Our customers weld frames and brackets in small batches and lose hours measuring every workpiece into position.
They want a modular fixture welding table on legs: a flat table with tooling holes, on which stops and clamps repeat a set-up.

1. We need 300 tables a year. We are a heavy-plate laser cutting and welding shop. We have no stress-relief furnace, and the portal mill can give each welded table one set-up.
2. The working face is 1500 x 1000 mm. The four sides are working faces too, 200 mm deep, and couple to tables already in use.
3. All five faces take system 28 tooling: holes 28 +0.2/0 mm at 100 mm pitch, the first 50 mm from the edges. Side rows lie 50, 100 and 150 mm below the top, the middle row offset by 50 mm. Clamping bolts are sold for 15 mm and 25 mm grip.
4. Behind every side hole, bolts need 32 mm across for 15 mm, then 28 mm across to 30 mm. Clamp posts hang 70 mm below the top's underside.
5. It carries 1,800 kg evenly spread, sagging no more than 0.5 mm, and stands a 400 N sideways shove.
6. The top is flat to ±0.5 mm per metre, and the sides are square to it within 1.5 mm over their depth.
7. Complete mass is at most 400 kg.
8. Working height adjusts from 860 to 890 mm on concrete that falls up to 10 mm per metre and bears 3 N/mm². One person levels the empty table with under 100 N on a 250 mm spanner.
9. The space beneath stays open from every side, 550 mm high and 600 mm wide. Legs come off for transport and are replaced singly.
10. Welding current up to 500 A returns through a clamp on any side.
11. Setting-out marks every 50 mm, and a permanent nameplate, must survive spatter and scraping.

The designer's answer:

## What the table has to carry

I rate the table at 2,000 kg and a 500 N shove, above the 1,800 kg and 400 N asked.

- Total on the floor: (2,000 + 355) x 9.81 = 23.1 kN, or 5.8 kN a foot.
- On an uneven floor two diagonal feet can carry everything: 11.6 kN each. I size each leg for 12 kN.
- Shared by all four feet, the shove gives 125 N a leg. At the greatest height the leg joint is 775 mm above the foot's swivel, so each joint sees about 97 N m.

Strength is easy to reach: at its slots, a cross rib under a third of the load sees 658 N m / 8,430 mm³ = 78 N/mm², against 355 for S355. Sag, mass and free room behind the holes decide the layout.

## A stiff top under 400 kg

The bolts allow a 15 mm or a 25 mm plate. I compare them at 1,800 kg, treating a top without ribs as a plate simply supported over 1470 x 970 mm.

| Top | Sag | Mass | Verdict |
|---|---|---|---|
| 15 mm, no ribs | 1.2 mm | about 320 kg | too soft |
| 25 mm, no ribs | 0.3 mm, plus the side walls' 0.15 mm | about 430 kg, even with 15 mm sides | too heavy |
| 15 mm on crossed ribs | about 0.35 mm | about 355 kg | chosen |

The chosen sag adds three simple beams: the two long aprons over 1300 mm (0.15 mm), a cross rib with a third of the load (0.12 mm) and a 400 mm strip of top (0.07 mm). This ignores the top's help as a flange, but also the losses at bores, windows and slots, so it remains an estimate.

The aprons are 15 mm too, so one bolt grip serves all five faces. Two long ribs lie 200 mm and two cross ribs 250 mm from the centre lines, midway between rows of top bores. They are 8 x 160 mm, joined by half-depth slots.

## Legs that block no hole

| Leg joint | Result |
|---|---|
| Flange directly under the top | covers four top bores at each corner; no room for clamp posts |
| Legs welded to the box | cannot come off |
| Braces between the legs | cross the space that must stay open |
| Bolted joint between the side rows, no braces | chosen |

The middle and lower side rows leave 22 mm between their bores. The leg's head plate (8 mm), washer (2.5 mm) and screw head (7.5 mm) take 18 mm of it. The threaded corner plate above them lies level with the middle row, so it is notched behind those bores. It is 85 mm below the top's underside, clear of the clamp posts.

The corner plate's edges enter mortises in two aprons. At 12 kN they bear on 2 x 115 x 2 mm = 460 mm², or 26 N/mm². A gusset ties the plate's inner edge to the top.

Four M12 screws on a 130 mm square hold each leg. At 80 N m each clamps with about 80/(0.2 x 0.012) = 33 kN. The shove asks for only 97/0.13/2 = 370 N a screw, or 750 N if two feet carry all, so the joint stays shut without braces.

## Standing level on a poor floor

A floor falling 10 mm per metre drops 15 mm across the feet's 1526 mm diagonal. Holding 860 to 890 mm at the table's middle then needs feet that work from about 852 to 898 mm. I give them 850 to 900 mm.

Each foot is a bought M24 x 100 swivel foot with a 75 mm pad, rated 20 kN. The pad tilts 5 degrees; the floor needs 0.6. At 900 mm the stem still fills the whole 21.5 mm nut. The 3 mm pitch gives a lead angle of 2.5 degrees, well under the friction angle, so load cannot turn the thread back. A jam nut keeps the setting.

With nothing to stop it, a foot turned on past 900 mm would screw right out, and the table could drop on someone. So a disc 34 mm across and 8 mm thick sits on the end of each stem. It meets the welded nut at 908.5 mm, before the thread runs out. The feet are ordered with the stem's end tapped M12, and one more leg screw holds the disc. Tightened to 80 N m with threadlocker, it withstands the 25 N m of a 100 N pull on the spanner. Disc and screw go in through the head plate's vent, which is 40 mm wide for them.

## Materials and processes at 300 a year

This volume suits laser cutting and jigs, with no dies or patterns.

| Piece | Material | Process | What it asks of the shape |
|---|---|---|---|
| Top plate, aprons | structural steel S355, oiled | laser cut from levelled, pickled plate; sockets drilled or seats milled; bored after welding | seats measured from the outer face |
| Ribs, gussets, foot stops | S355, oiled | laser cut | one thickness, locating tabs, play in the slots |
| Corner plates | S355, oiled | laser cut, drilled and tapped in a jig | threads away from seams |
| Head and foot plates | S355, painted | laser cut | a land for the fillet weld |
| Leg tubes, 100 x 100 x 4 | S355, painted | sawn; one drilled for the nameplate | stock section, square ends |
| Nameplate | stainless steel 304 | laser cut, brushed, engraved | stock sheet |

Feet, nuts, screws, washers and rivets are bought. The foot nuts are unplated so that they can be welded.

The nameplate is laser engraved 0.2 mm deep, in five lengthwise lines of 5 mm letters between the rivets: maker and address, type, serial number and year, load 2,000 kg, mass 355 kg. The text changes with every table, so the model shows the plate blank.

Every apron seat leaves 13 mm from the outer face. Variation in the aprons' rolled thickness therefore does not change the length or width of the box. Working faces stay unpainted, because the welding current passes through them and the welds to the return clamp.

## Building the box face down

1. Lay the top face down on a surface bed. Stand the gussets, long ribs and cross ribs in it; tabs in blind sockets place them.
2. Bring in the short aprons, then the long ones, whose rebates locate the short aprons' ends.
3. Lay each corner plate on its gusset and push it diagonally into the mortises.
4. Laser weld from the middle outward, let the box cool, and check flatness and squareness.
5. Drill and ream all 296 bores in the single portal set-up. Holes cut before welding would move with the weld pull. Trim and chamfer the edges, then oil.
6. Weld the legs, mask threads and seating faces, and powder coat.
7. Screw in the feet, fasten their stops through the vents, bolt on the legs, rivet on the nameplate, turn the table over and level it.

## Check against the brief

| Need | Verdict |
|---|---|
| 1. 300 a year, one mill set-up after welding, no furnace | one set-up and no furnace: met by the chosen route; 300 a year isn't shown: that is 88,800 bores, so the portal mill's hours must be worked out before release |
| 2. 1500 x 1000 mm, sides 200 mm deep | sizes met; to couple, a bolt must span 15 mm plus the other table's wall, a thickness the buyer has yet to give |
| 3. System 28 on five faces | met: 150 top and 146 side bores, 15 mm grip |
| 4. Room behind the holes | met for each bolt or post by itself: the tightest side bores have 35 mm across at the leg screws and 28 mm across to 34 mm depth; 85 mm under the top |
| 5. Load, sag, shove | rated 2,000 kg and 500 N; the shove needs a floor friction of 0.14 and puts 450 N m against the 1,390 N m that tips the empty table; sag about 0.35 mm, to be tested |
| 6. Flatness and squareness | to be tested; squareness is held to 0.33 degrees, or 1.2 mm over the depth |
| 7. Mass up to 400 kg | met: top 165, aprons 97, ribs 36, corners 14, legs and feet 44, about 355 kg; I rate it 345 kg within 5% |
| 8. Height and floor | met: 850 to 900 mm |
| 8. Floor pressure | met: 11,550 N / 4,418 mm² = 2.6 N/mm² on two feet |
| 8. Levelling force | two feet carrying the empty table: 1,740 N x 0.2 x 24 mm = 8.4 N m, or 33 N on the spanner; to be tested |
| 9. Open space, removable legs | met: 650 mm high at the lowest setting, 690 mm between foot plates |
| 10. 500 A return | bare, welded path to every side; heating to be tested |
| 11. Marks and nameplate | engraved lines every 50 mm and a riveted, engraved stainless plate; wear to be tested; a replacement for the leg that bears the plate must be drilled to take it over |

Weak spots:

- Flatness comes from the bed, straight ribs and the weld sequence, with no facing cut. I estimate a band of 0.8 mm of the 1.0 mm allowed. The first table must confirm it; until then it stays open, and if it fails, the clamping or weld sequence must change before release.
- Bolts for 25 mm grip need a 10 mm spacer.
- Full-length bolts in the last holes of the upper or lower rows on either side of a corner, at the same height, meet inside. So do a clamp post in an edge hole of the top and a bolt in the upper side hole next to it. Only one of each pair can be used. This follows from the hole pattern asked for; whether it will do is a question to the buyer, not yet answered.

design.py (build123d, millimetres) builds the pieces and their assembly, and ends with product, the parts list, where each made piece names the folder of its shop programs. Its other words: bodies: what moves as one, the first standing still; joins: how the copies of a body hold; joints: a tree, each at 0 in the pose drawn; after: joints that move first; holds_by: the pair that keeps a setting, or hand, or load; stops: copies that meet at the end of a range; order: each copy with the way it comes from, and how far; show: about six seconds of the product at work; set: formed after fitting; slack: loose by nature, but captive; carries: the load of its use; yearly: how many are made in a year; spec: the ratings, loads, sizes and flows of such a product; tolerances: datums, sizes and fits that matter, by piece.

FILE: design.py
from build123d import *


# Table box: levelled, pickled plate, laser welded on a surface bed, then bored on all five faces in one set-up
LENGTH, WIDTH, DEPTH = 1500, 1000, 200
HEIGHT, LOWEST, HIGHEST = 865, 850, 900
PLATE = 15  # the 15 mm class of system 28, flat to +-0.5 a metre as welded, without facing; its tooling is sold separately, with bolts for this grip
EDGE_CHAMFER = 2
LOWER_CHAMFER = 1  # on both lower edges of each apron, where hands take hold
BORE, PITCH = 28, 100  # weld table system 28: 28 +0.2/0 at 100
BORE_CHAMFER = 1.5
APRON_BORE_CHAMFER = 1
BACK_CHAMFER = 0.5  # the balls of a clamping bolt pull on it
LINE_PITCH, LINE_WIDTH, LINE_DEPTH = 50, 0.4, 0.3  # engraved setting-out lines
APRON_HEIGHT = DEPTH - PLATE
INNER_LENGTH, INNER_WIDTH = LENGTH - 2 * PLATE, WIDTH - 2 * PLATE
SEAT, SEAT_WIDTH, SEAT_RADIUS, END_SEAT = 2, 10, 4, 6  # in the aprons' inner faces
REBATE = PLATE - SEAT  # the wall left at every seat: it counts from the outer face, so the rolled thickness drops out
SHORT_LENGTH = WIDTH - 2 * REBATE  # a short apron bears on floor and shoulder of the long aprons' rebates
END_PLAY = 0.3  # of a rib between its seats
LONG_SPAN, SHORT_SPAN = (side - 2 * REBATE - END_PLAY for side in (LENGTH, WIDTH))
RELIEF = 40  # width and depth of the notches that leave room for a bolt behind an apron bore
SEAM_CLIP = 12  # corners cut back to clear the seams
TAB, TAB_HEIGHT = 20, 3  # on ribs and gussets; its four corners centre a tab in its socket
SOCKET_D, SOCKET_DEPTH, SOCKET_POINT = 22, 3.5, 6.6  # drilled blind under the top

# Ribs
RIB_THICK, RIB_DEPTH = 8, 160
LONG_RIB_X, CROSS_RIB_Y = 200, 250  # midway between rows of bores
SLOT_WIDTH = RIB_THICK + 0.8  # the crossing rib is clamped to the inner flank, the play lies outside
SLOT_DEPTH = RIB_DEPTH / 2 + 0.5  # half laps never bottom, so both ribs seat on the top
WINDOW_LENGTH, WINDOW_HEIGHT, WINDOW_RADIUS, WINDOW_DROP = 160, 70, 15, 105
LONG_WINDOWS = (-590, -380, -110, 110, 380, 590)
CROSS_WINDOWS = (-340, 0, 340)
LONG_TABS, CROSS_TABS = (-350, 350), (-300, 300)

# Legs
LEG_INSET = 100
TUBE, TUBE_RADIUS = 100, 8
TUBE_WALL = 4  # EN 10219 hollow section
CORNER_THICK, CORNER_RADIUS = PLATE, 15
CORNER_OUT, CORNER_IN = LEG_INSET - REBATE, PITCH - RELIEF / 2  # from the leg's axis into the aprons, and to the free edges
MORTISE = CORNER_THICK + 1.5  # the load presses the corner plate on the upper flank, the play lies below
JOINT_DROP = PITCH + BORE / 2 + 1  # head plate and screw heads lie between the two lower rows of bores
GUSSET_HEIGHT = JOINT_DROP - CORNER_THICK - PLATE
GUSSET_LENGTH, GUSSET_TABS = 110, (-18, 18)
GUSSET_PLACE = (CORNER_RADIUS - CORNER_IN + GUSSET_LENGTH / 2, CORNER_IN - RIB_THICK / 2)  # flush with a free edge
HEAD_SIZE, HEAD_THICK, HEAD_RADIUS = 160, 8, 15
WELD_LAND = 6  # left between the tube and the head plate's notches
VENT = 40  # lets the foot's stop in, vents the tube for welding and hangs the leg for coating
SCREW, SCREW_PITCH, SCREW_LENGTH = 12, 1.75, 25  # ISO 4017 M12, class 8.8, tightened to 80 N m
SCREW_SQUARE, SCREW_HOLE = 130, 13.5  # no thread lies under a bore of the top; ISO 273 medium clearance
WASHER_BORE, WASHER_D, WASHER_THICK = 13, 24, 2.5  # ISO 7089
FOOT_PLATE_SIZE, FOOT_PLATE_THICK, FOOT_PLATE_RADIUS = 110, 8, 15
FOOT_PLATE_Z = 52

# Levelling feet
PAD_D, PAD_RIM = 75, 3
PAD_HEIGHT, PAD_TOP_D = 12, 26  # a spanner goes in above it even at the lowest setting
BALL_D, BALL_Z, BALL_PLAY, NECK_D, SWIVEL = 15, 9.5, 0.05, 12, 5  # the stem turns and tilts in its pad
FOOT_FLATS, FOOT_HEX = 30, 10
STEM, STEM_PITCH, STEM_LENGTH = 24, 3, 100  # ISO metric M24
NUT_FLATS, NUT_THICK = 36, 12  # ISO 4035 M24
FOOT_NUT_THICK, STEM_HOLE = 21.5, 26  # ISO 4032 M24 in unplated mild steel, welded all round inside the foot plate
STOP_D, STOP_THICK, STOP_HOLE = 34, 8, 24  # a disc that a leg screw holds on the stem's end: it meets the foot nut before the thread runs out

# Nameplate
NAME_WIDTH, NAME_LENGTH, NAME_THICK, NAME_RADIUS = 50, 225, 1.5, 5
NAME_Z = 504
RIVETS = ((-19, 106), (19, -106))
RIVET, RIVET_HOLE, RIVET_HEAD_D, RIVET_HEAD = 3.2, 3.3, 6.4, 1.1  # ISO 15983 blind rivet
NAME_HOLE = 3.7  # takes up the error between cut and drilled holes

# Levels above the floor, and the four leg axes
JOINT_Z = HEIGHT - JOINT_DROP
HEAD_Z = JOINT_Z - HEAD_THICK
TUBE_Z = FOOT_PLATE_Z + FOOT_PLATE_THICK
TUBE_LENGTH = HEAD_Z - TUBE_Z
NUT_Z = FOOT_PLATE_Z - NUT_THICK
STEM_Z = NUT_Z - (HEIGHT - LOWEST)
STEM_TOP = STEM_Z + STEM_LENGTH
LEG_X, LEG_Y = WIDTH / 2 - LEG_INSET, LENGTH / 2 - LEG_INSET
LEGS = ((LEG_X, -LEG_Y), (LEG_X, LEG_Y), (-LEG_X, LEG_Y), (-LEG_X, -LEG_Y))

# Places in plan
TOP_TURN, SIDES, ENDS = Rot(Z=90), (Rot(Z=90), Rot(Z=270)), (Rot(Z=0), Rot(Z=180))
LEG_PLACES = [Location((x, y, 0), (0, 0, 90 * i)) for i, (x, y) in enumerate(LEGS)]
LONG_RIBS = [side * Pos(Y=-LONG_RIB_X) for side in SIDES]
CROSS_RIBS = [end * Pos(Y=-CROSS_RIB_Y) for end in ENDS]
GUSSETS = [leg * Pos(*GUSSET_PLACE) for leg in LEG_PLACES]
SOCKETS = [(TOP_TURN.inverse() * web * Pos(X=x)).position
           for webs, tabs in ((LONG_RIBS, LONG_TABS), (CROSS_RIBS, CROSS_TABS), (GUSSETS, GUSSET_TABS)) for web in webs for x in tabs]


def apron_rows(side):
    """Height above the apron's lower edge and number of bores, for the three staggered rows."""
    count = side // PITCH
    return [(DEPTH - PITCH / 2, count), (DEPTH - PITCH, count - 1), (DEPTH - 1.5 * PITCH, count)]


def apron_seats(length, side, rib_place):
    """Middle, width and height of each seat in an apron's inner face. They stop short of the bores."""
    row, tool = DEPTH - PITCH, 2 * SEAT_RADIUS
    rib_ends = ((APRON_HEIGHT - RIB_DEPTH, row - RELIEF / 2), (row + RELIEF / 2, APRON_HEIGHT))
    seats = [(rib_place, (low + high) / 2, SEAT_WIDTH, high - low + tool) for low, high in rib_ends]
    seats += [(side / 2 - LEG_INSET + x, APRON_HEIGHT - GUSSET_HEIGHT - MORTISE / 2, PITCH - RELIEF + tool, MORTISE)
              for x in (-PITCH / 2, PITCH / 2)]
    rebate = REBATE if length == side else END_SEAT
    seats += [((length - rebate + SEAT_RADIUS) / 2, APRON_HEIGHT / 2, rebate + SEAT_RADIUS, APRON_HEIGHT + 2 * tool)]
    return [(sign * x, *rest) for sign in (-1, 1) for x, *rest in seats]


def system_bore(front_chamfer):
    """The room of one bore, with both its chamfers."""
    r = BORE / 2
    with BuildPart() as bore:
        with BuildSketch(Plane.XZ):
            Polygon((0, 0), (r + BACK_CHAMFER, 0), (r, BACK_CHAMFER), (r, PLATE - front_chamfer), (r + front_chamfer, PLATE), (0, PLATE), align=None)
        revolve(axis=Axis.Z)
    return bore.part


def make_top_plate():
    bore = system_bore(BORE_CHAMFER)
    with BuildPart() as top:
        with BuildSketch() as outline:
            Rectangle(LENGTH, WIDTH)
            chamfer(outline.vertices(), EDGE_CHAMFER)
        extrude(amount=PLATE)
        for plane, side in ((Plane.XZ, LENGTH), (Plane.YZ, WIDTH)):
            with BuildSketch(plane):
                with Locations((-side / 2, PLATE), (side / 2, PLATE)):
                    RegularPolygon(EDGE_CHAMFER, 4)
            extrude(amount=LENGTH, both=True, mode=Mode.SUBTRACT)
        with GridLocations(PITCH, PITCH, LENGTH // PITCH, WIDTH // PITCH):
            add(bore, mode=Mode.SUBTRACT)
        with BuildSketch(), Locations(SOCKETS):
            Circle(SOCKET_D / 2)
        extrude(amount=SOCKET_DEPTH, mode=Mode.SUBTRACT)
        with Locations((0, 0, SOCKET_DEPTH + SOCKET_POINT / 2)), Locations(SOCKETS):
            Cone(SOCKET_D / 2, 0, SOCKET_POINT, mode=Mode.SUBTRACT)
        with BuildSketch(Plane.XY.offset(PLATE)):
            with GridLocations(LINE_PITCH, 0, LENGTH // LINE_PITCH - 1, 1):
                Rectangle(LINE_WIDTH, WIDTH)
            with GridLocations(0, LINE_PITCH, 1, WIDTH // LINE_PITCH - 1):
                Rectangle(LENGTH, LINE_WIDTH)  # the lengthwise half of the grid
        extrude(amount=-LINE_DEPTH, mode=Mode.SUBTRACT)
    return top.part


def apron(length, side, rib_place):
    """Lies flat, outer face up. An apron that runs to the table's corners has chamfered ends."""
    bore = system_bore(APRON_BORE_CHAMFER)
    with BuildPart() as plate:
        with BuildSketch(Plane.YZ) as section:
            Rectangle(APRON_HEIGHT, PLATE, align=Align.MIN)
            chamfer(section.vertices().group_by(Axis.X)[0], LOWER_CHAMFER)
        extrude(amount=length / 2, both=True)
        with BuildSketch():
            for x, y, width, height in apron_seats(length, side, rib_place):
                with Locations((x, y)):
                    RectangleRounded(width, height, SEAT_RADIUS)
        extrude(amount=SEAT, mode=Mode.SUBTRACT)
        if length == side:
            with BuildSketch(Plane.XZ), Locations((-length / 2, PLATE), (length / 2, PLATE)):
                RegularPolygon(EDGE_CHAMFER, 4)
            extrude(amount=-APRON_HEIGHT, mode=Mode.SUBTRACT)
        for y, count in apron_rows(side):
            with Locations((0, y)), GridLocations(PITCH, 0, count, 1):
                add(bore, mode=Mode.SUBTRACT)
    return plate.part


def make_long_apron():
    return apron(LENGTH, LENGTH, CROSS_RIB_Y)


def make_short_apron():
    return apron(SHORT_LENGTH, WIDTH, LONG_RIB_X)


def rib(span, crossing, slot_edge, windows, tabs):
    """The edge under the top lies on y = 0; the half-lap slots open at y = slot_edge."""
    end, slot = span / 2, crossing + (SLOT_WIDTH - RIB_THICK) / 2
    with BuildPart() as plate:
        with BuildSketch() as outline:
            Rectangle(2 * end, RIB_DEPTH, align=(Align.CENTER, Align.MAX))
            chamfer(outline.vertices().group_by(Axis.Y)[-1], SEAM_CLIP)
            with Locations((SEAT - end, PLATE - PITCH), (end - SEAT, PLATE - PITCH)):
                SlotOverall(2 * RELIEF, RELIEF, mode=Mode.SUBTRACT)
            with Locations((-slot, slot_edge), (slot, slot_edge)):
                Rectangle(SLOT_WIDTH, 2 * SLOT_DEPTH, mode=Mode.SUBTRACT)
            with Locations([(x, -WINDOW_DROP) for x in windows]):
                RectangleRounded(WINDOW_LENGTH, WINDOW_HEIGHT, WINDOW_RADIUS, mode=Mode.SUBTRACT)
            with Locations([(x, 0) for x in tabs]):
                Rectangle(TAB, 2 * TAB_HEIGHT)
        extrude(amount=RIB_THICK / 2, both=True)
    return plate.part


def make_long_rib():
    return rib(LONG_SPAN, CROSS_RIB_Y, -RIB_DEPTH, LONG_WINDOWS, LONG_TABS)


def make_cross_rib():
    return rib(SHORT_SPAN, LONG_RIB_X, 0, CROSS_WINDOWS, CROSS_TABS)


def make_gusset():
    """Stands between the top and the free edge of a corner plate."""
    with BuildPart() as plate:
        with BuildSketch():
            Rectangle(GUSSET_LENGTH, GUSSET_HEIGHT, align=(Align.CENTER, Align.MAX))
            with Locations([(x, 0) for x in GUSSET_TABS]):
                Rectangle(TAB, 2 * TAB_HEIGHT)
        extrude(amount=RIB_THICK / 2, both=True)
    return plate.part


def make_corner_plate():
    """Its +x and -y edges lie in the aprons' mortises, its +y edge on the gusset."""
    with BuildPart() as plate:
        with BuildSketch() as outline:
            with Locations((-CORNER_IN, -CORNER_OUT)):
                Rectangle(CORNER_IN + CORNER_OUT, CORNER_IN + CORNER_OUT, align=Align.MIN)
            diagonal = Axis((0, 0, 0), (1, -1, 0))
            chamfer(outline.vertices().sort_by(diagonal)[-1], SEAM_CLIP)
            fillet(outline.vertices().sort_by(diagonal)[0], CORNER_RADIUS)
            with PolarLocations(LEG_INSET - PLATE, 2, start_angle=-90, angular_range=180):
                SlotOverall(2 * RELIEF, RELIEF, mode=Mode.SUBTRACT)
        extrude(amount=CORNER_THICK)
        with GridLocations(SCREW_SQUARE, SCREW_SQUARE, 2, 2):
            Hole(SCREW / 2)
    return plate.part


def make_head_plate():
    """Notched on all sides, so that a leg goes on any way round, bolts lock behind the aprons and grit falls through."""
    with BuildPart() as plate:
        with BuildSketch():
            RectangleRounded(HEAD_SIZE, HEAD_SIZE, HEAD_RADIUS)
            with PolarLocations(HEAD_SIZE / 2, 4):
                SlotOverall(HEAD_SIZE - TUBE - 2 * WELD_LAND, RELIEF, mode=Mode.SUBTRACT)
        extrude(amount=HEAD_THICK)
        Hole(VENT / 2)
        with GridLocations(SCREW_SQUARE, SCREW_SQUARE, 2, 2):
            Hole(SCREW_HOLE / 2)
    return plate.part


def make_leg_tube():
    with BuildPart() as tube:
        with BuildSketch():
            RectangleRounded(TUBE, TUBE, TUBE_RADIUS)
            offset(amount=-TUBE_WALL, mode=Mode.SUBTRACT)
        extrude(amount=TUBE_LENGTH)
    return tube.part


def make_drilled_leg_tube():
    with BuildPart() as tube:
        add(make_leg_tube())
        with BuildSketch(Plane.YZ.offset(TUBE / 2)):
            with Locations((0, NAME_Z - TUBE_Z)), Locations(*RIVETS):
                Circle(RIVET_HOLE / 2)
        extrude(amount=-TUBE_WALL, mode=Mode.SUBTRACT)
    return tube.part


def make_foot_plate():
    with BuildPart() as plate:
        with BuildSketch():
            RectangleRounded(FOOT_PLATE_SIZE, FOOT_PLATE_SIZE, FOOT_PLATE_RADIUS)
        extrude(amount=FOOT_PLATE_THICK)
        Hole(STEM_HOLE / 2)
    return plate.part


def make_nameplate():
    with BuildPart() as plate:
        with BuildSketch():
            RectangleRounded(NAME_WIDTH, NAME_LENGTH, NAME_RADIUS)
        extrude(amount=NAME_THICK)
        with Locations(*RIVETS):
            Hole(NAME_HOLE / 2)
    return plate.part


def make_foot_pad():
    with BuildPart() as pad:
        with BuildSketch(Plane.XZ):
            Polygon((0, 0), (PAD_D / 2, 0), (PAD_D / 2, PAD_RIM), (PAD_TOP_D / 2, PAD_HEIGHT), (0, PAD_HEIGHT), align=None)
        revolve(axis=Axis.Z)
        with Locations((0, 0, BALL_Z + BALL_PLAY)):
            Sphere(BALL_D / 2 + BALL_PLAY, mode=Mode.SUBTRACT)
    return pad.part


def make_levelling_foot():
    with BuildPart() as foot:
        with Locations((0, 0, BALL_Z)):
            Sphere(BALL_D / 2)
            Cylinder(NECK_D / 2, STEM_Z - BALL_Z, align=(Align.CENTER, Align.CENTER, Align.MIN))
        with BuildSketch(Plane.XY.offset(STEM_Z)):
            RegularPolygon(FOOT_FLATS / 2, 6, major_radius=False)
        extrude(amount=-FOOT_HEX)
        with BuildSketch(Plane.XY.offset(STEM_Z)):
            Circle(STEM / 2)
        extrude(amount=STEM_LENGTH)
        chamfer(foot.edges().sort_by(Axis.Z)[-1], STEM_PITCH / 2)
        with Locations((0, 0, STEM_TOP)):
            Hole(SCREW / 2, STOP_HOLE)
    return foot.part


def make_foot_stop():
    with BuildPart() as stop:
        with BuildSketch():
            Circle(STOP_D / 2)
        extrude(amount=STOP_THICK)
        Hole(WASHER_BORE / 2)
    return stop.part


def stem_nut(thick):
    with BuildPart() as nut:
        with BuildSketch():
            RegularPolygon(NUT_FLATS / 2, 6, major_radius=False)
        extrude(amount=thick)
        Hole(STEM / 2)
    return nut.part


def make_jam_nut():
    return stem_nut(NUT_THICK)


def make_foot_nut():
    return stem_nut(FOOT_NUT_THICK)


def make_leg_screw():
    flats, head = 18, 7.5
    with BuildPart() as screw:
        with BuildSketch():
            RegularPolygon(flats / 2, 6, major_radius=False)
        extrude(amount=head)
        Cylinder(SCREW / 2, SCREW_LENGTH, align=(Align.CENTER, Align.CENTER, Align.MAX))
    return screw.part


def make_washer():
    with BuildPart() as washer:
        with BuildSketch():
            Circle(WASHER_D / 2)
        extrude(amount=WASHER_THICK)
        Hole(WASHER_BORE / 2)
    return washer.part


def make_rivet():
    """As set: a domed head on the nameplate and a bulb inside the tube."""
    grip, bulb_d, bulb, mandrel = NAME_THICK + TUBE_WALL, 4.4, 3, 1.8
    with BuildPart() as rivet:
        with BuildSketch(Plane.XZ):
            with BuildLine():
                Polyline((RIVET_HEAD_D / 2, 0), (RIVET / 2, 0), (RIVET / 2, -grip), (bulb_d / 2, -grip),
                         (bulb_d / 2, -grip - bulb), (mandrel / 2, -grip - bulb), (mandrel / 2, RIVET_HEAD))
                TangentArc((mandrel / 2, RIVET_HEAD), (RIVET_HEAD_D / 2, 0), tangent=(1, 0))
            make_face()
        revolve(axis=Axis.Z)
    return rivet.part


if __name__ == "__main__":
    long_apron, short_apron = make_long_apron(), make_short_apron()
    long_rib, cross_rib, gusset, corner_plate = make_long_rib(), make_cross_rib(), make_gusset(), make_corner_plate()
    head_plate, leg_tube, foot_plate, foot_nut = make_head_plate(), make_leg_tube(), make_foot_plate(), make_foot_nut()
    foot, pad, jam_nut, foot_stop = make_levelling_foot(), make_foot_pad(), make_jam_nut(), make_foot_stop()
    screw, washer, rivet = make_leg_screw(), make_washer(), make_rivet()

    on_edge, legs = (90, 0, 0), LEG_PLACES
    under_top = Location((0, 0, HEIGHT - PLATE), on_edge)
    screws = [leg * place for leg in legs for place in GridLocations(SCREW_SQUARE, SCREW_SQUARE, 2, 2)]
    heads = [place * Location((0, 0, HEAD_Z - WASHER_THICK), (180, 0, 0)) for place in screws]
    heads += [leg * Pos(Z=STEM_TOP + STOP_THICK) for leg in legs]  # the last four hold the foot stops
    name_face = Pos(LEG_X + TUBE / 2, -LEG_Y, NAME_Z) * Location(Plane.YZ)

    assembly = Compound(children=[
        TOP_TURN * Pos(Z=HEIGHT - PLATE) * make_top_plate(),  # Top plate-1
        *[side * Location((0, -INNER_WIDTH / 2, HEIGHT - DEPTH), on_edge) * long_apron for side in SIDES],  # Long apron
        *[end * Location((0, -INNER_LENGTH / 2, HEIGHT - DEPTH), on_edge) * short_apron for end in ENDS],  # Short apron
        *[place * under_top * long_rib for place in LONG_RIBS],  # Long rib
        *[place * under_top * cross_rib for place in CROSS_RIBS],  # Cross rib
        *[place * under_top * gusset for place in GUSSETS],  # Gusset
        *[leg * Pos(Z=JOINT_Z) * corner_plate for leg in legs],  # Corner plate
        *[leg * Pos(Z=HEAD_Z) * head_plate for leg in legs],  # Head plate
        legs[0] * Pos(Z=TUBE_Z) * make_drilled_leg_tube(),  # Drilled leg tube-1
        *[leg * Pos(Z=TUBE_Z) * leg_tube for leg in legs[1:]],  # Leg tube
        *[leg * Pos(Z=FOOT_PLATE_Z) * foot_plate for leg in legs],  # Foot plate
        *[leg * Pos(Z=TUBE_Z) * foot_nut for leg in legs],  # Foot nut
        *[leg * Pos(Z=NUT_Z) * jam_nut for leg in legs],  # Jam nut
        *[leg * foot for leg in legs],  # Levelling foot
        *[leg * pad for leg in legs],  # Foot pad
        *[leg * Pos(Z=STEM_TOP) * foot_stop for leg in legs],  # Foot stop
        *[place * Pos(Z=HEAD_Z - WASHER_THICK) * washer for place in screws],  # Washer
        *[place * screw for place in heads],  # Leg screw
        name_face * make_nameplate(),  # Nameplate-1
        *[name_face * Pos(u, v, NAME_THICK) * rivet for u, v in RIVETS],  # Rivet
    ])

STEEL, STAINLESS = "structural steel S355", "stainless steel 304"
BARE, BLUE = "oiled steel", "#0084e0 paint"
FOOT = f"steel swivel levelling foot M{STEM} x {STEM_LENGTH}, class 5.8 stem with its end tapped M{SCREW}, base {PAD_D}, rated 20 kN"
UP, DOWN = [0, 0, 1], [0, 0, -1]
PAIR, FOUR = (1, 2), (1, 2, 3, 4)
TUBES = dict(zip(FOUR, ("Drilled leg tube-1", "Leg tube-1", "Leg tube-2", "Leg tube-3")))
CORNERS = dict(zip(FOUR, ((1, 1), (1, 2), (2, 2), (2, 1))))  # the long and short apron at each leg
STOP_SCREWS = {n: f"Leg screw-{4 * len(FOUR) + n}" for n in FOUR}  # they follow those that hold the legs
TURN_IN = 360 * (HEIGHT - LOWEST) / STEM_PITCH
TURN_OUT = 360 * (HIGHEST - HEIGHT) / STEM_PITCH
TURN_END = 360 * (STEM_TOP - TUBE_Z - FOOT_NUT_THICK) / STEM_PITCH  # here the foot stop meets the foot nut
CUT_LENGTH = 0.3  # plus or minus, on the cut lengths that close the box
RATED_LOAD = 19620  # 2000 kg, evenly spread

# Box: bridge clamps on ribs and aprons press the top face down on the bed; tacked, then laser welded 4 deep with wire, from the middle outward.
# Inside, beads of 3: 40 in every 100 along the top, the whole of each shorter joint. The outer seams are square butts, welded and dressed flush.
# Once cold it is checked: top flat to +-0.5 a metre, aprons square to it within 0.33 deg.
# Legs: MAG fillets of 4 leg all round. No bead is drawn, and the outer seams show as hairlines
WELDS = [
    *[("Top plate-1", f"{web}-{i}") for web in ("Long rib", "Cross rib", "Long apron", "Short apron") for i in PAIR],
    *[(f"{a}-{i}", f"{b}-{j}") for a in ("Long rib", "Long apron") for b in ("Cross rib", "Short apron") for i in PAIR for j in PAIR],
    *[(f"Corner plate-{n}", f"{kind} apron-{i}") for n in FOUR for kind, i in zip(("Long", "Short"), CORNERS[n])],
    *[(f"Gusset-{n}", plate) for n in FOUR for plate in ("Top plate-1", f"Corner plate-{n}")],
    *[(f"{plate}-{n}", TUBES[n]) for n in FOUR for plate in ("Head plate", "Foot plate")],
    *[(f"Foot nut-{n}", f"Foot plate-{n}") for n in FOUR],
]


def corner_step(n):
    """A corner plate is laid on its gusset and pushed diagonally into the mortises."""
    inward = [-2 * SEAT * c / abs(c) for c in LEGS[n - 1]]
    return {"put": [f"Corner plate-{n}"], "path": [[*inward, 0], [0, 0, -DEPTH]]}


def leg_steps(n):
    """Weld a leg, screw its foot in, fasten the foot's stop through the vent, and screw the leg to the box."""
    fasteners = range(4 * n - 3, 4 * n + 1)
    return [
        {"group": f"foot {n}", "steps": [
            {"put": [f"Levelling foot-{n}", f"Foot pad-{n}"]},
            {"put": [f"Jam nut-{n}"], "from": UP, "travel": STEM_LENGTH}]},
        {"group": f"leg {n}", "steps": [
            {"put": [f"Foot plate-{n}"]},
            {"put": [f"Foot nut-{n}"], "from": UP, "travel": 40},  # centred on a copper pin, which keeps spatter off its thread
            {"put": [TUBES[n]], "from": UP, "travel": 40},
            {"put": [f"Head plate-{n}"], "from": UP, "travel": 40},
            {"put": [f"@foot {n}"], "from": DOWN, "travel": STEM_LENGTH},
            {"put": [f"Foot stop-{n}"], "from": UP, "travel": TUBE_LENGTH},
            {"put": [STOP_SCREWS[n]], "from": UP, "travel": TUBE_LENGTH}]},  # 80 N m, with threadlocker
        {"put": [f"@leg {n}"], "from": DOWN, "travel": 100},
        {"put": [f"Washer-{i}" for i in fasteners], "from": DOWN, "travel": 80},
        {"put": [f"Leg screw-{i}" for i in fasteners], "from": DOWN, "travel": 80},
    ]


def bore_tolerance(length, edge, x, y, *faces):
    """One bore stands for all. Datums: the working face, a long edge, an end; in the welded box, its top and its middle planes."""
    datums = [[PITCH / 4, PITCH / 4, PLATE], [0, edge, PLATE / 2], [length / 2, PITCH, PLATE / 2]]
    return {"general": "ISO 2768-mK", "datums": datums, "features": [{"at": [x, y, PLATE / 2], "size": [0, 0.2], "position": 0.2}, *faces]}


def rib_tolerance(span):
    """Datums: the edge that carries the top (class H keeps it straight), a side, an end."""
    datums = [[PITCH, 0, 0], [0, -SEAM_CLIP, RIB_THICK / 2], [span / 2, -RELIEF, 0]]
    return {"general": "ISO 2768-mH", "datums": datums, "features": [{"at": [-span / 2, -RELIEF, 0], "place": CUT_LENGTH}]}


def setting(feet, nuts, seconds):
    turns = {"level {}": feet, "lock {}": nuts, "swivel {}.turn": -feet}  # the pads stand still while the stems turn
    return {"move": {joint.format(n): angle for n in FOUR for joint, angle in turns.items()}, "seconds": seconds}


product = {
    "name": "Modular fixture welding table 1500 x 1000, system 28",
    "yearly": 300,
    "pieces": {
        "Top plate": {"folder": "top_plate", "material": STEEL, "finish": BARE},
        "Long apron": {"folder": "long_apron", "material": STEEL, "finish": BARE},
        "Short apron": {"folder": "short_apron", "material": STEEL, "finish": BARE},
        "Long rib": {"folder": "long_rib", "material": STEEL, "finish": BARE},
        "Cross rib": {"folder": "cross_rib", "material": STEEL, "finish": BARE},
        "Gusset": {"folder": "gusset", "material": STEEL, "finish": BARE},
        "Corner plate": {"folder": "corner_plate", "material": STEEL, "finish": BARE},
        "Head plate": {"folder": "head_plate", "material": STEEL, "finish": BLUE},
        "Leg tube": {"folder": "leg_tube", "material": STEEL, "finish": BLUE},
        "Drilled leg tube": {"folder": "drilled_leg_tube", "material": STEEL, "finish": BLUE},
        "Foot plate": {"folder": "foot_plate", "material": STEEL, "finish": BLUE},
        "Foot stop": {"folder": "foot_stop", "material": STEEL, "finish": BARE},
        "Nameplate": {"folder": "nameplate", "material": STAINLESS, "finish": "brushed stainless steel"},
        "Levelling foot": {
            "bought": FOOT, "material": "steel", "finish": "black paint", "grams": 410,
            "threads": [{"male": True, "d": STEM, "pitch": STEM_PITCH, "from": [0, 0, STEM_Z], "to": [0, 0, STEM_TOP]},
                        {"male": False, "d": SCREW, "pitch": SCREW_PITCH, "from": [0, 0, STEM_TOP - STOP_HOLE], "to": [0, 0, STEM_TOP]}]},
        "Foot pad": {"bought": FOOT, "material": "steel", "finish": "black paint", "grams": 240},
        "Foot nut": {"bought": f"ISO4032 M{STEM}", "finish": "plain steel"},
        "Jam nut": {"bought": f"ISO4035 M{STEM}"},
        "Leg screw": {"bought": f"ISO4017 M{SCREW}x{SCREW_LENGTH}", "finish": "zinc steel"},
        "Washer": {"bought": f"ISO7089 M{SCREW}"},
        "Rivet": {"bought": "blind rivet ISO 15983 3.2 x 10 A2", "material": STAINLESS, "finish": "stainless steel", "grams": 0.8, "set": True},
    },
    "bodies": {
        "table": ["Top plate-1"],
        **{f"foot {n}": [f"Levelling foot-{n}", f"Foot stop-{n}", STOP_SCREWS[n]] for n in FOUR},
        **{f"nut {n}": [f"Jam nut-{n}"] for n in FOUR},
        **{f"pad {n}": [f"Foot pad-{n}"] for n in FOUR},
    },
    "joins": [[a, b, "weld"] for a, b in WELDS] + [[f"Rivet-{i}", TUBES[1], "stake"] for i in PAIR],
    "joints": [
        # a foot works from TURN_IN to -TURN_OUT, is stopped at -TURN_END, and can be turned as soon as its jam nut is slack
        *[{"name": f"level {n}", "type": "screw", "on": "table", "moves": f"foot {n}", "at": [x, y, TUBE_Z], "axis": UP,
           "pitch": STEM_PITCH, "range": [-TURN_END, TURN_IN], "after": {f"lock {n}": -TURN_IN},
           "holds_by": [f"Jam nut-{n}", f"Foot plate-{n}"]} for n, (x, y) in zip(FOUR, LEGS)],
        # a jam nut can be slackened, or tightened on its foot plate, at any height; its run and stop are given for the greatest
        *[{"name": f"lock {n}", "type": "screw", "on": f"foot {n}", "moves": f"nut {n}", "at": [x, y, NUT_Z], "axis": UP,
           "pitch": STEM_PITCH, "range": [-TURN_IN, TURN_OUT], "after": {f"level {n}": -TURN_OUT},
           "holds_by": [f"Jam nut-{n}", f"Foot plate-{n}"]} for n, (x, y) in zip(FOUR, LEGS)],
        *[{"name": f"swivel {n}", "type": "ball", "on": f"foot {n}", "moves": f"pad {n}", "at": [x, y, BALL_Z], "axis": UP,
           "range": [-SWIVEL, SWIVEL], "slack": True} for n, (x, y) in zip(FOUR, LEGS)],
    ],
    "stops": [
        *[{"joint": f"lock {n}", "at": TURN_OUT, "between": [f"Jam nut-{n}", f"Foot plate-{n}"]} for n in FOUR],
        *[{"joint": f"lock {n}", "at": -TURN_IN, "between": [f"Jam nut-{n}", f"Levelling foot-{n}"]} for n in FOUR],
        *[{"joint": f"level {n}", "at": TURN_IN, "between": [f"Jam nut-{n}", f"Foot plate-{n}"]} for n in FOUR],
        *[{"joint": f"level {n}", "at": -TURN_END, "between": [f"Foot stop-{n}", f"Foot nut-{n}"]} for n in FOUR],
    ],
    "order": [  # built face down and turned over last; weldments are machined and coated before anything is screwed on
        {"put": ["Top plate-1"]},
        {"put": [f"Gusset-{n}" for n in FOUR], "from": DOWN, "travel": DEPTH},
        *[{"put": [f"{web}-{i}" for i in PAIR], "from": DOWN, "travel": DEPTH} for web in ("Long rib", "Cross rib")],
        *[{"put": [f"Short apron-{i}"], "from": [0, way, 0], "travel": 60} for i, way in zip(PAIR, (-1, 1))],
        *[{"put": [f"Long apron-{i}"], "from": [way, 0, 0], "travel": 60} for i, way in zip(PAIR, (1, -1))],
        *[corner_step(n) for n in FOUR],
        *[step for n in FOUR for step in leg_steps(n)],
        {"put": ["Nameplate-1"], "from": [1, 0, 0], "travel": 60},
        {"put": ["Rivet-1", "Rivet-2"], "from": [1, 0, 0], "travel": 60},
    ],
    "show": [
        setting(0, -360, 0.7),  # slacken the jam nuts
        setting(-TURN_OUT, TURN_OUT - 360, 2),  # raise the table to its greatest height
        setting(-TURN_OUT, TURN_OUT, 0.7),  # lock it there
        setting(-TURN_OUT, TURN_OUT - 360, 0.5),
        setting(0, -360, 2),  # and back down
        setting(0, 0, 0.7),
    ],
    "carries": [{"on": ["Top plate-1"], "newtons": RATED_LOAD}],
    "tolerances": {
        "Top plate": bore_tolerance(LENGTH, WIDTH / 2, 0, PITCH / 2),
        "Long apron": bore_tolerance(LENGTH, APRON_HEIGHT, 0, DEPTH - PITCH / 2),
        "Short apron": bore_tolerance(SHORT_LENGTH, APRON_HEIGHT, PITCH / 2, DEPTH - PITCH / 2,
                                      {"at": [-SHORT_LENGTH / 2, PITCH, PLATE / 2], "place": CUT_LENGTH}),
        "Long rib": rib_tolerance(LONG_SPAN),
        "Cross rib": rib_tolerance(SHORT_SPAN),
    },
    "spec": {
        "size": [LENGTH, WIDTH, HEIGHT],
        "grams": 345000,
        "mates": [[copy, "weld table 28"] for copy in ("Top plate-1", "Long apron-1", "Long apron-2", "Short apron-1", "Short apron-2")],
        "loads": [{"on": "Top plate-1", "newtons": RATED_LOAD, "way": DOWN},
                  {"on": "Foot nut-1", "newtons": 12000, "way": UP},  # the loaded table on two diagonal feet
                  {"on": "Long apron-1", "newtons": 500, "way": [-1, 0, 0]}],
    },
}
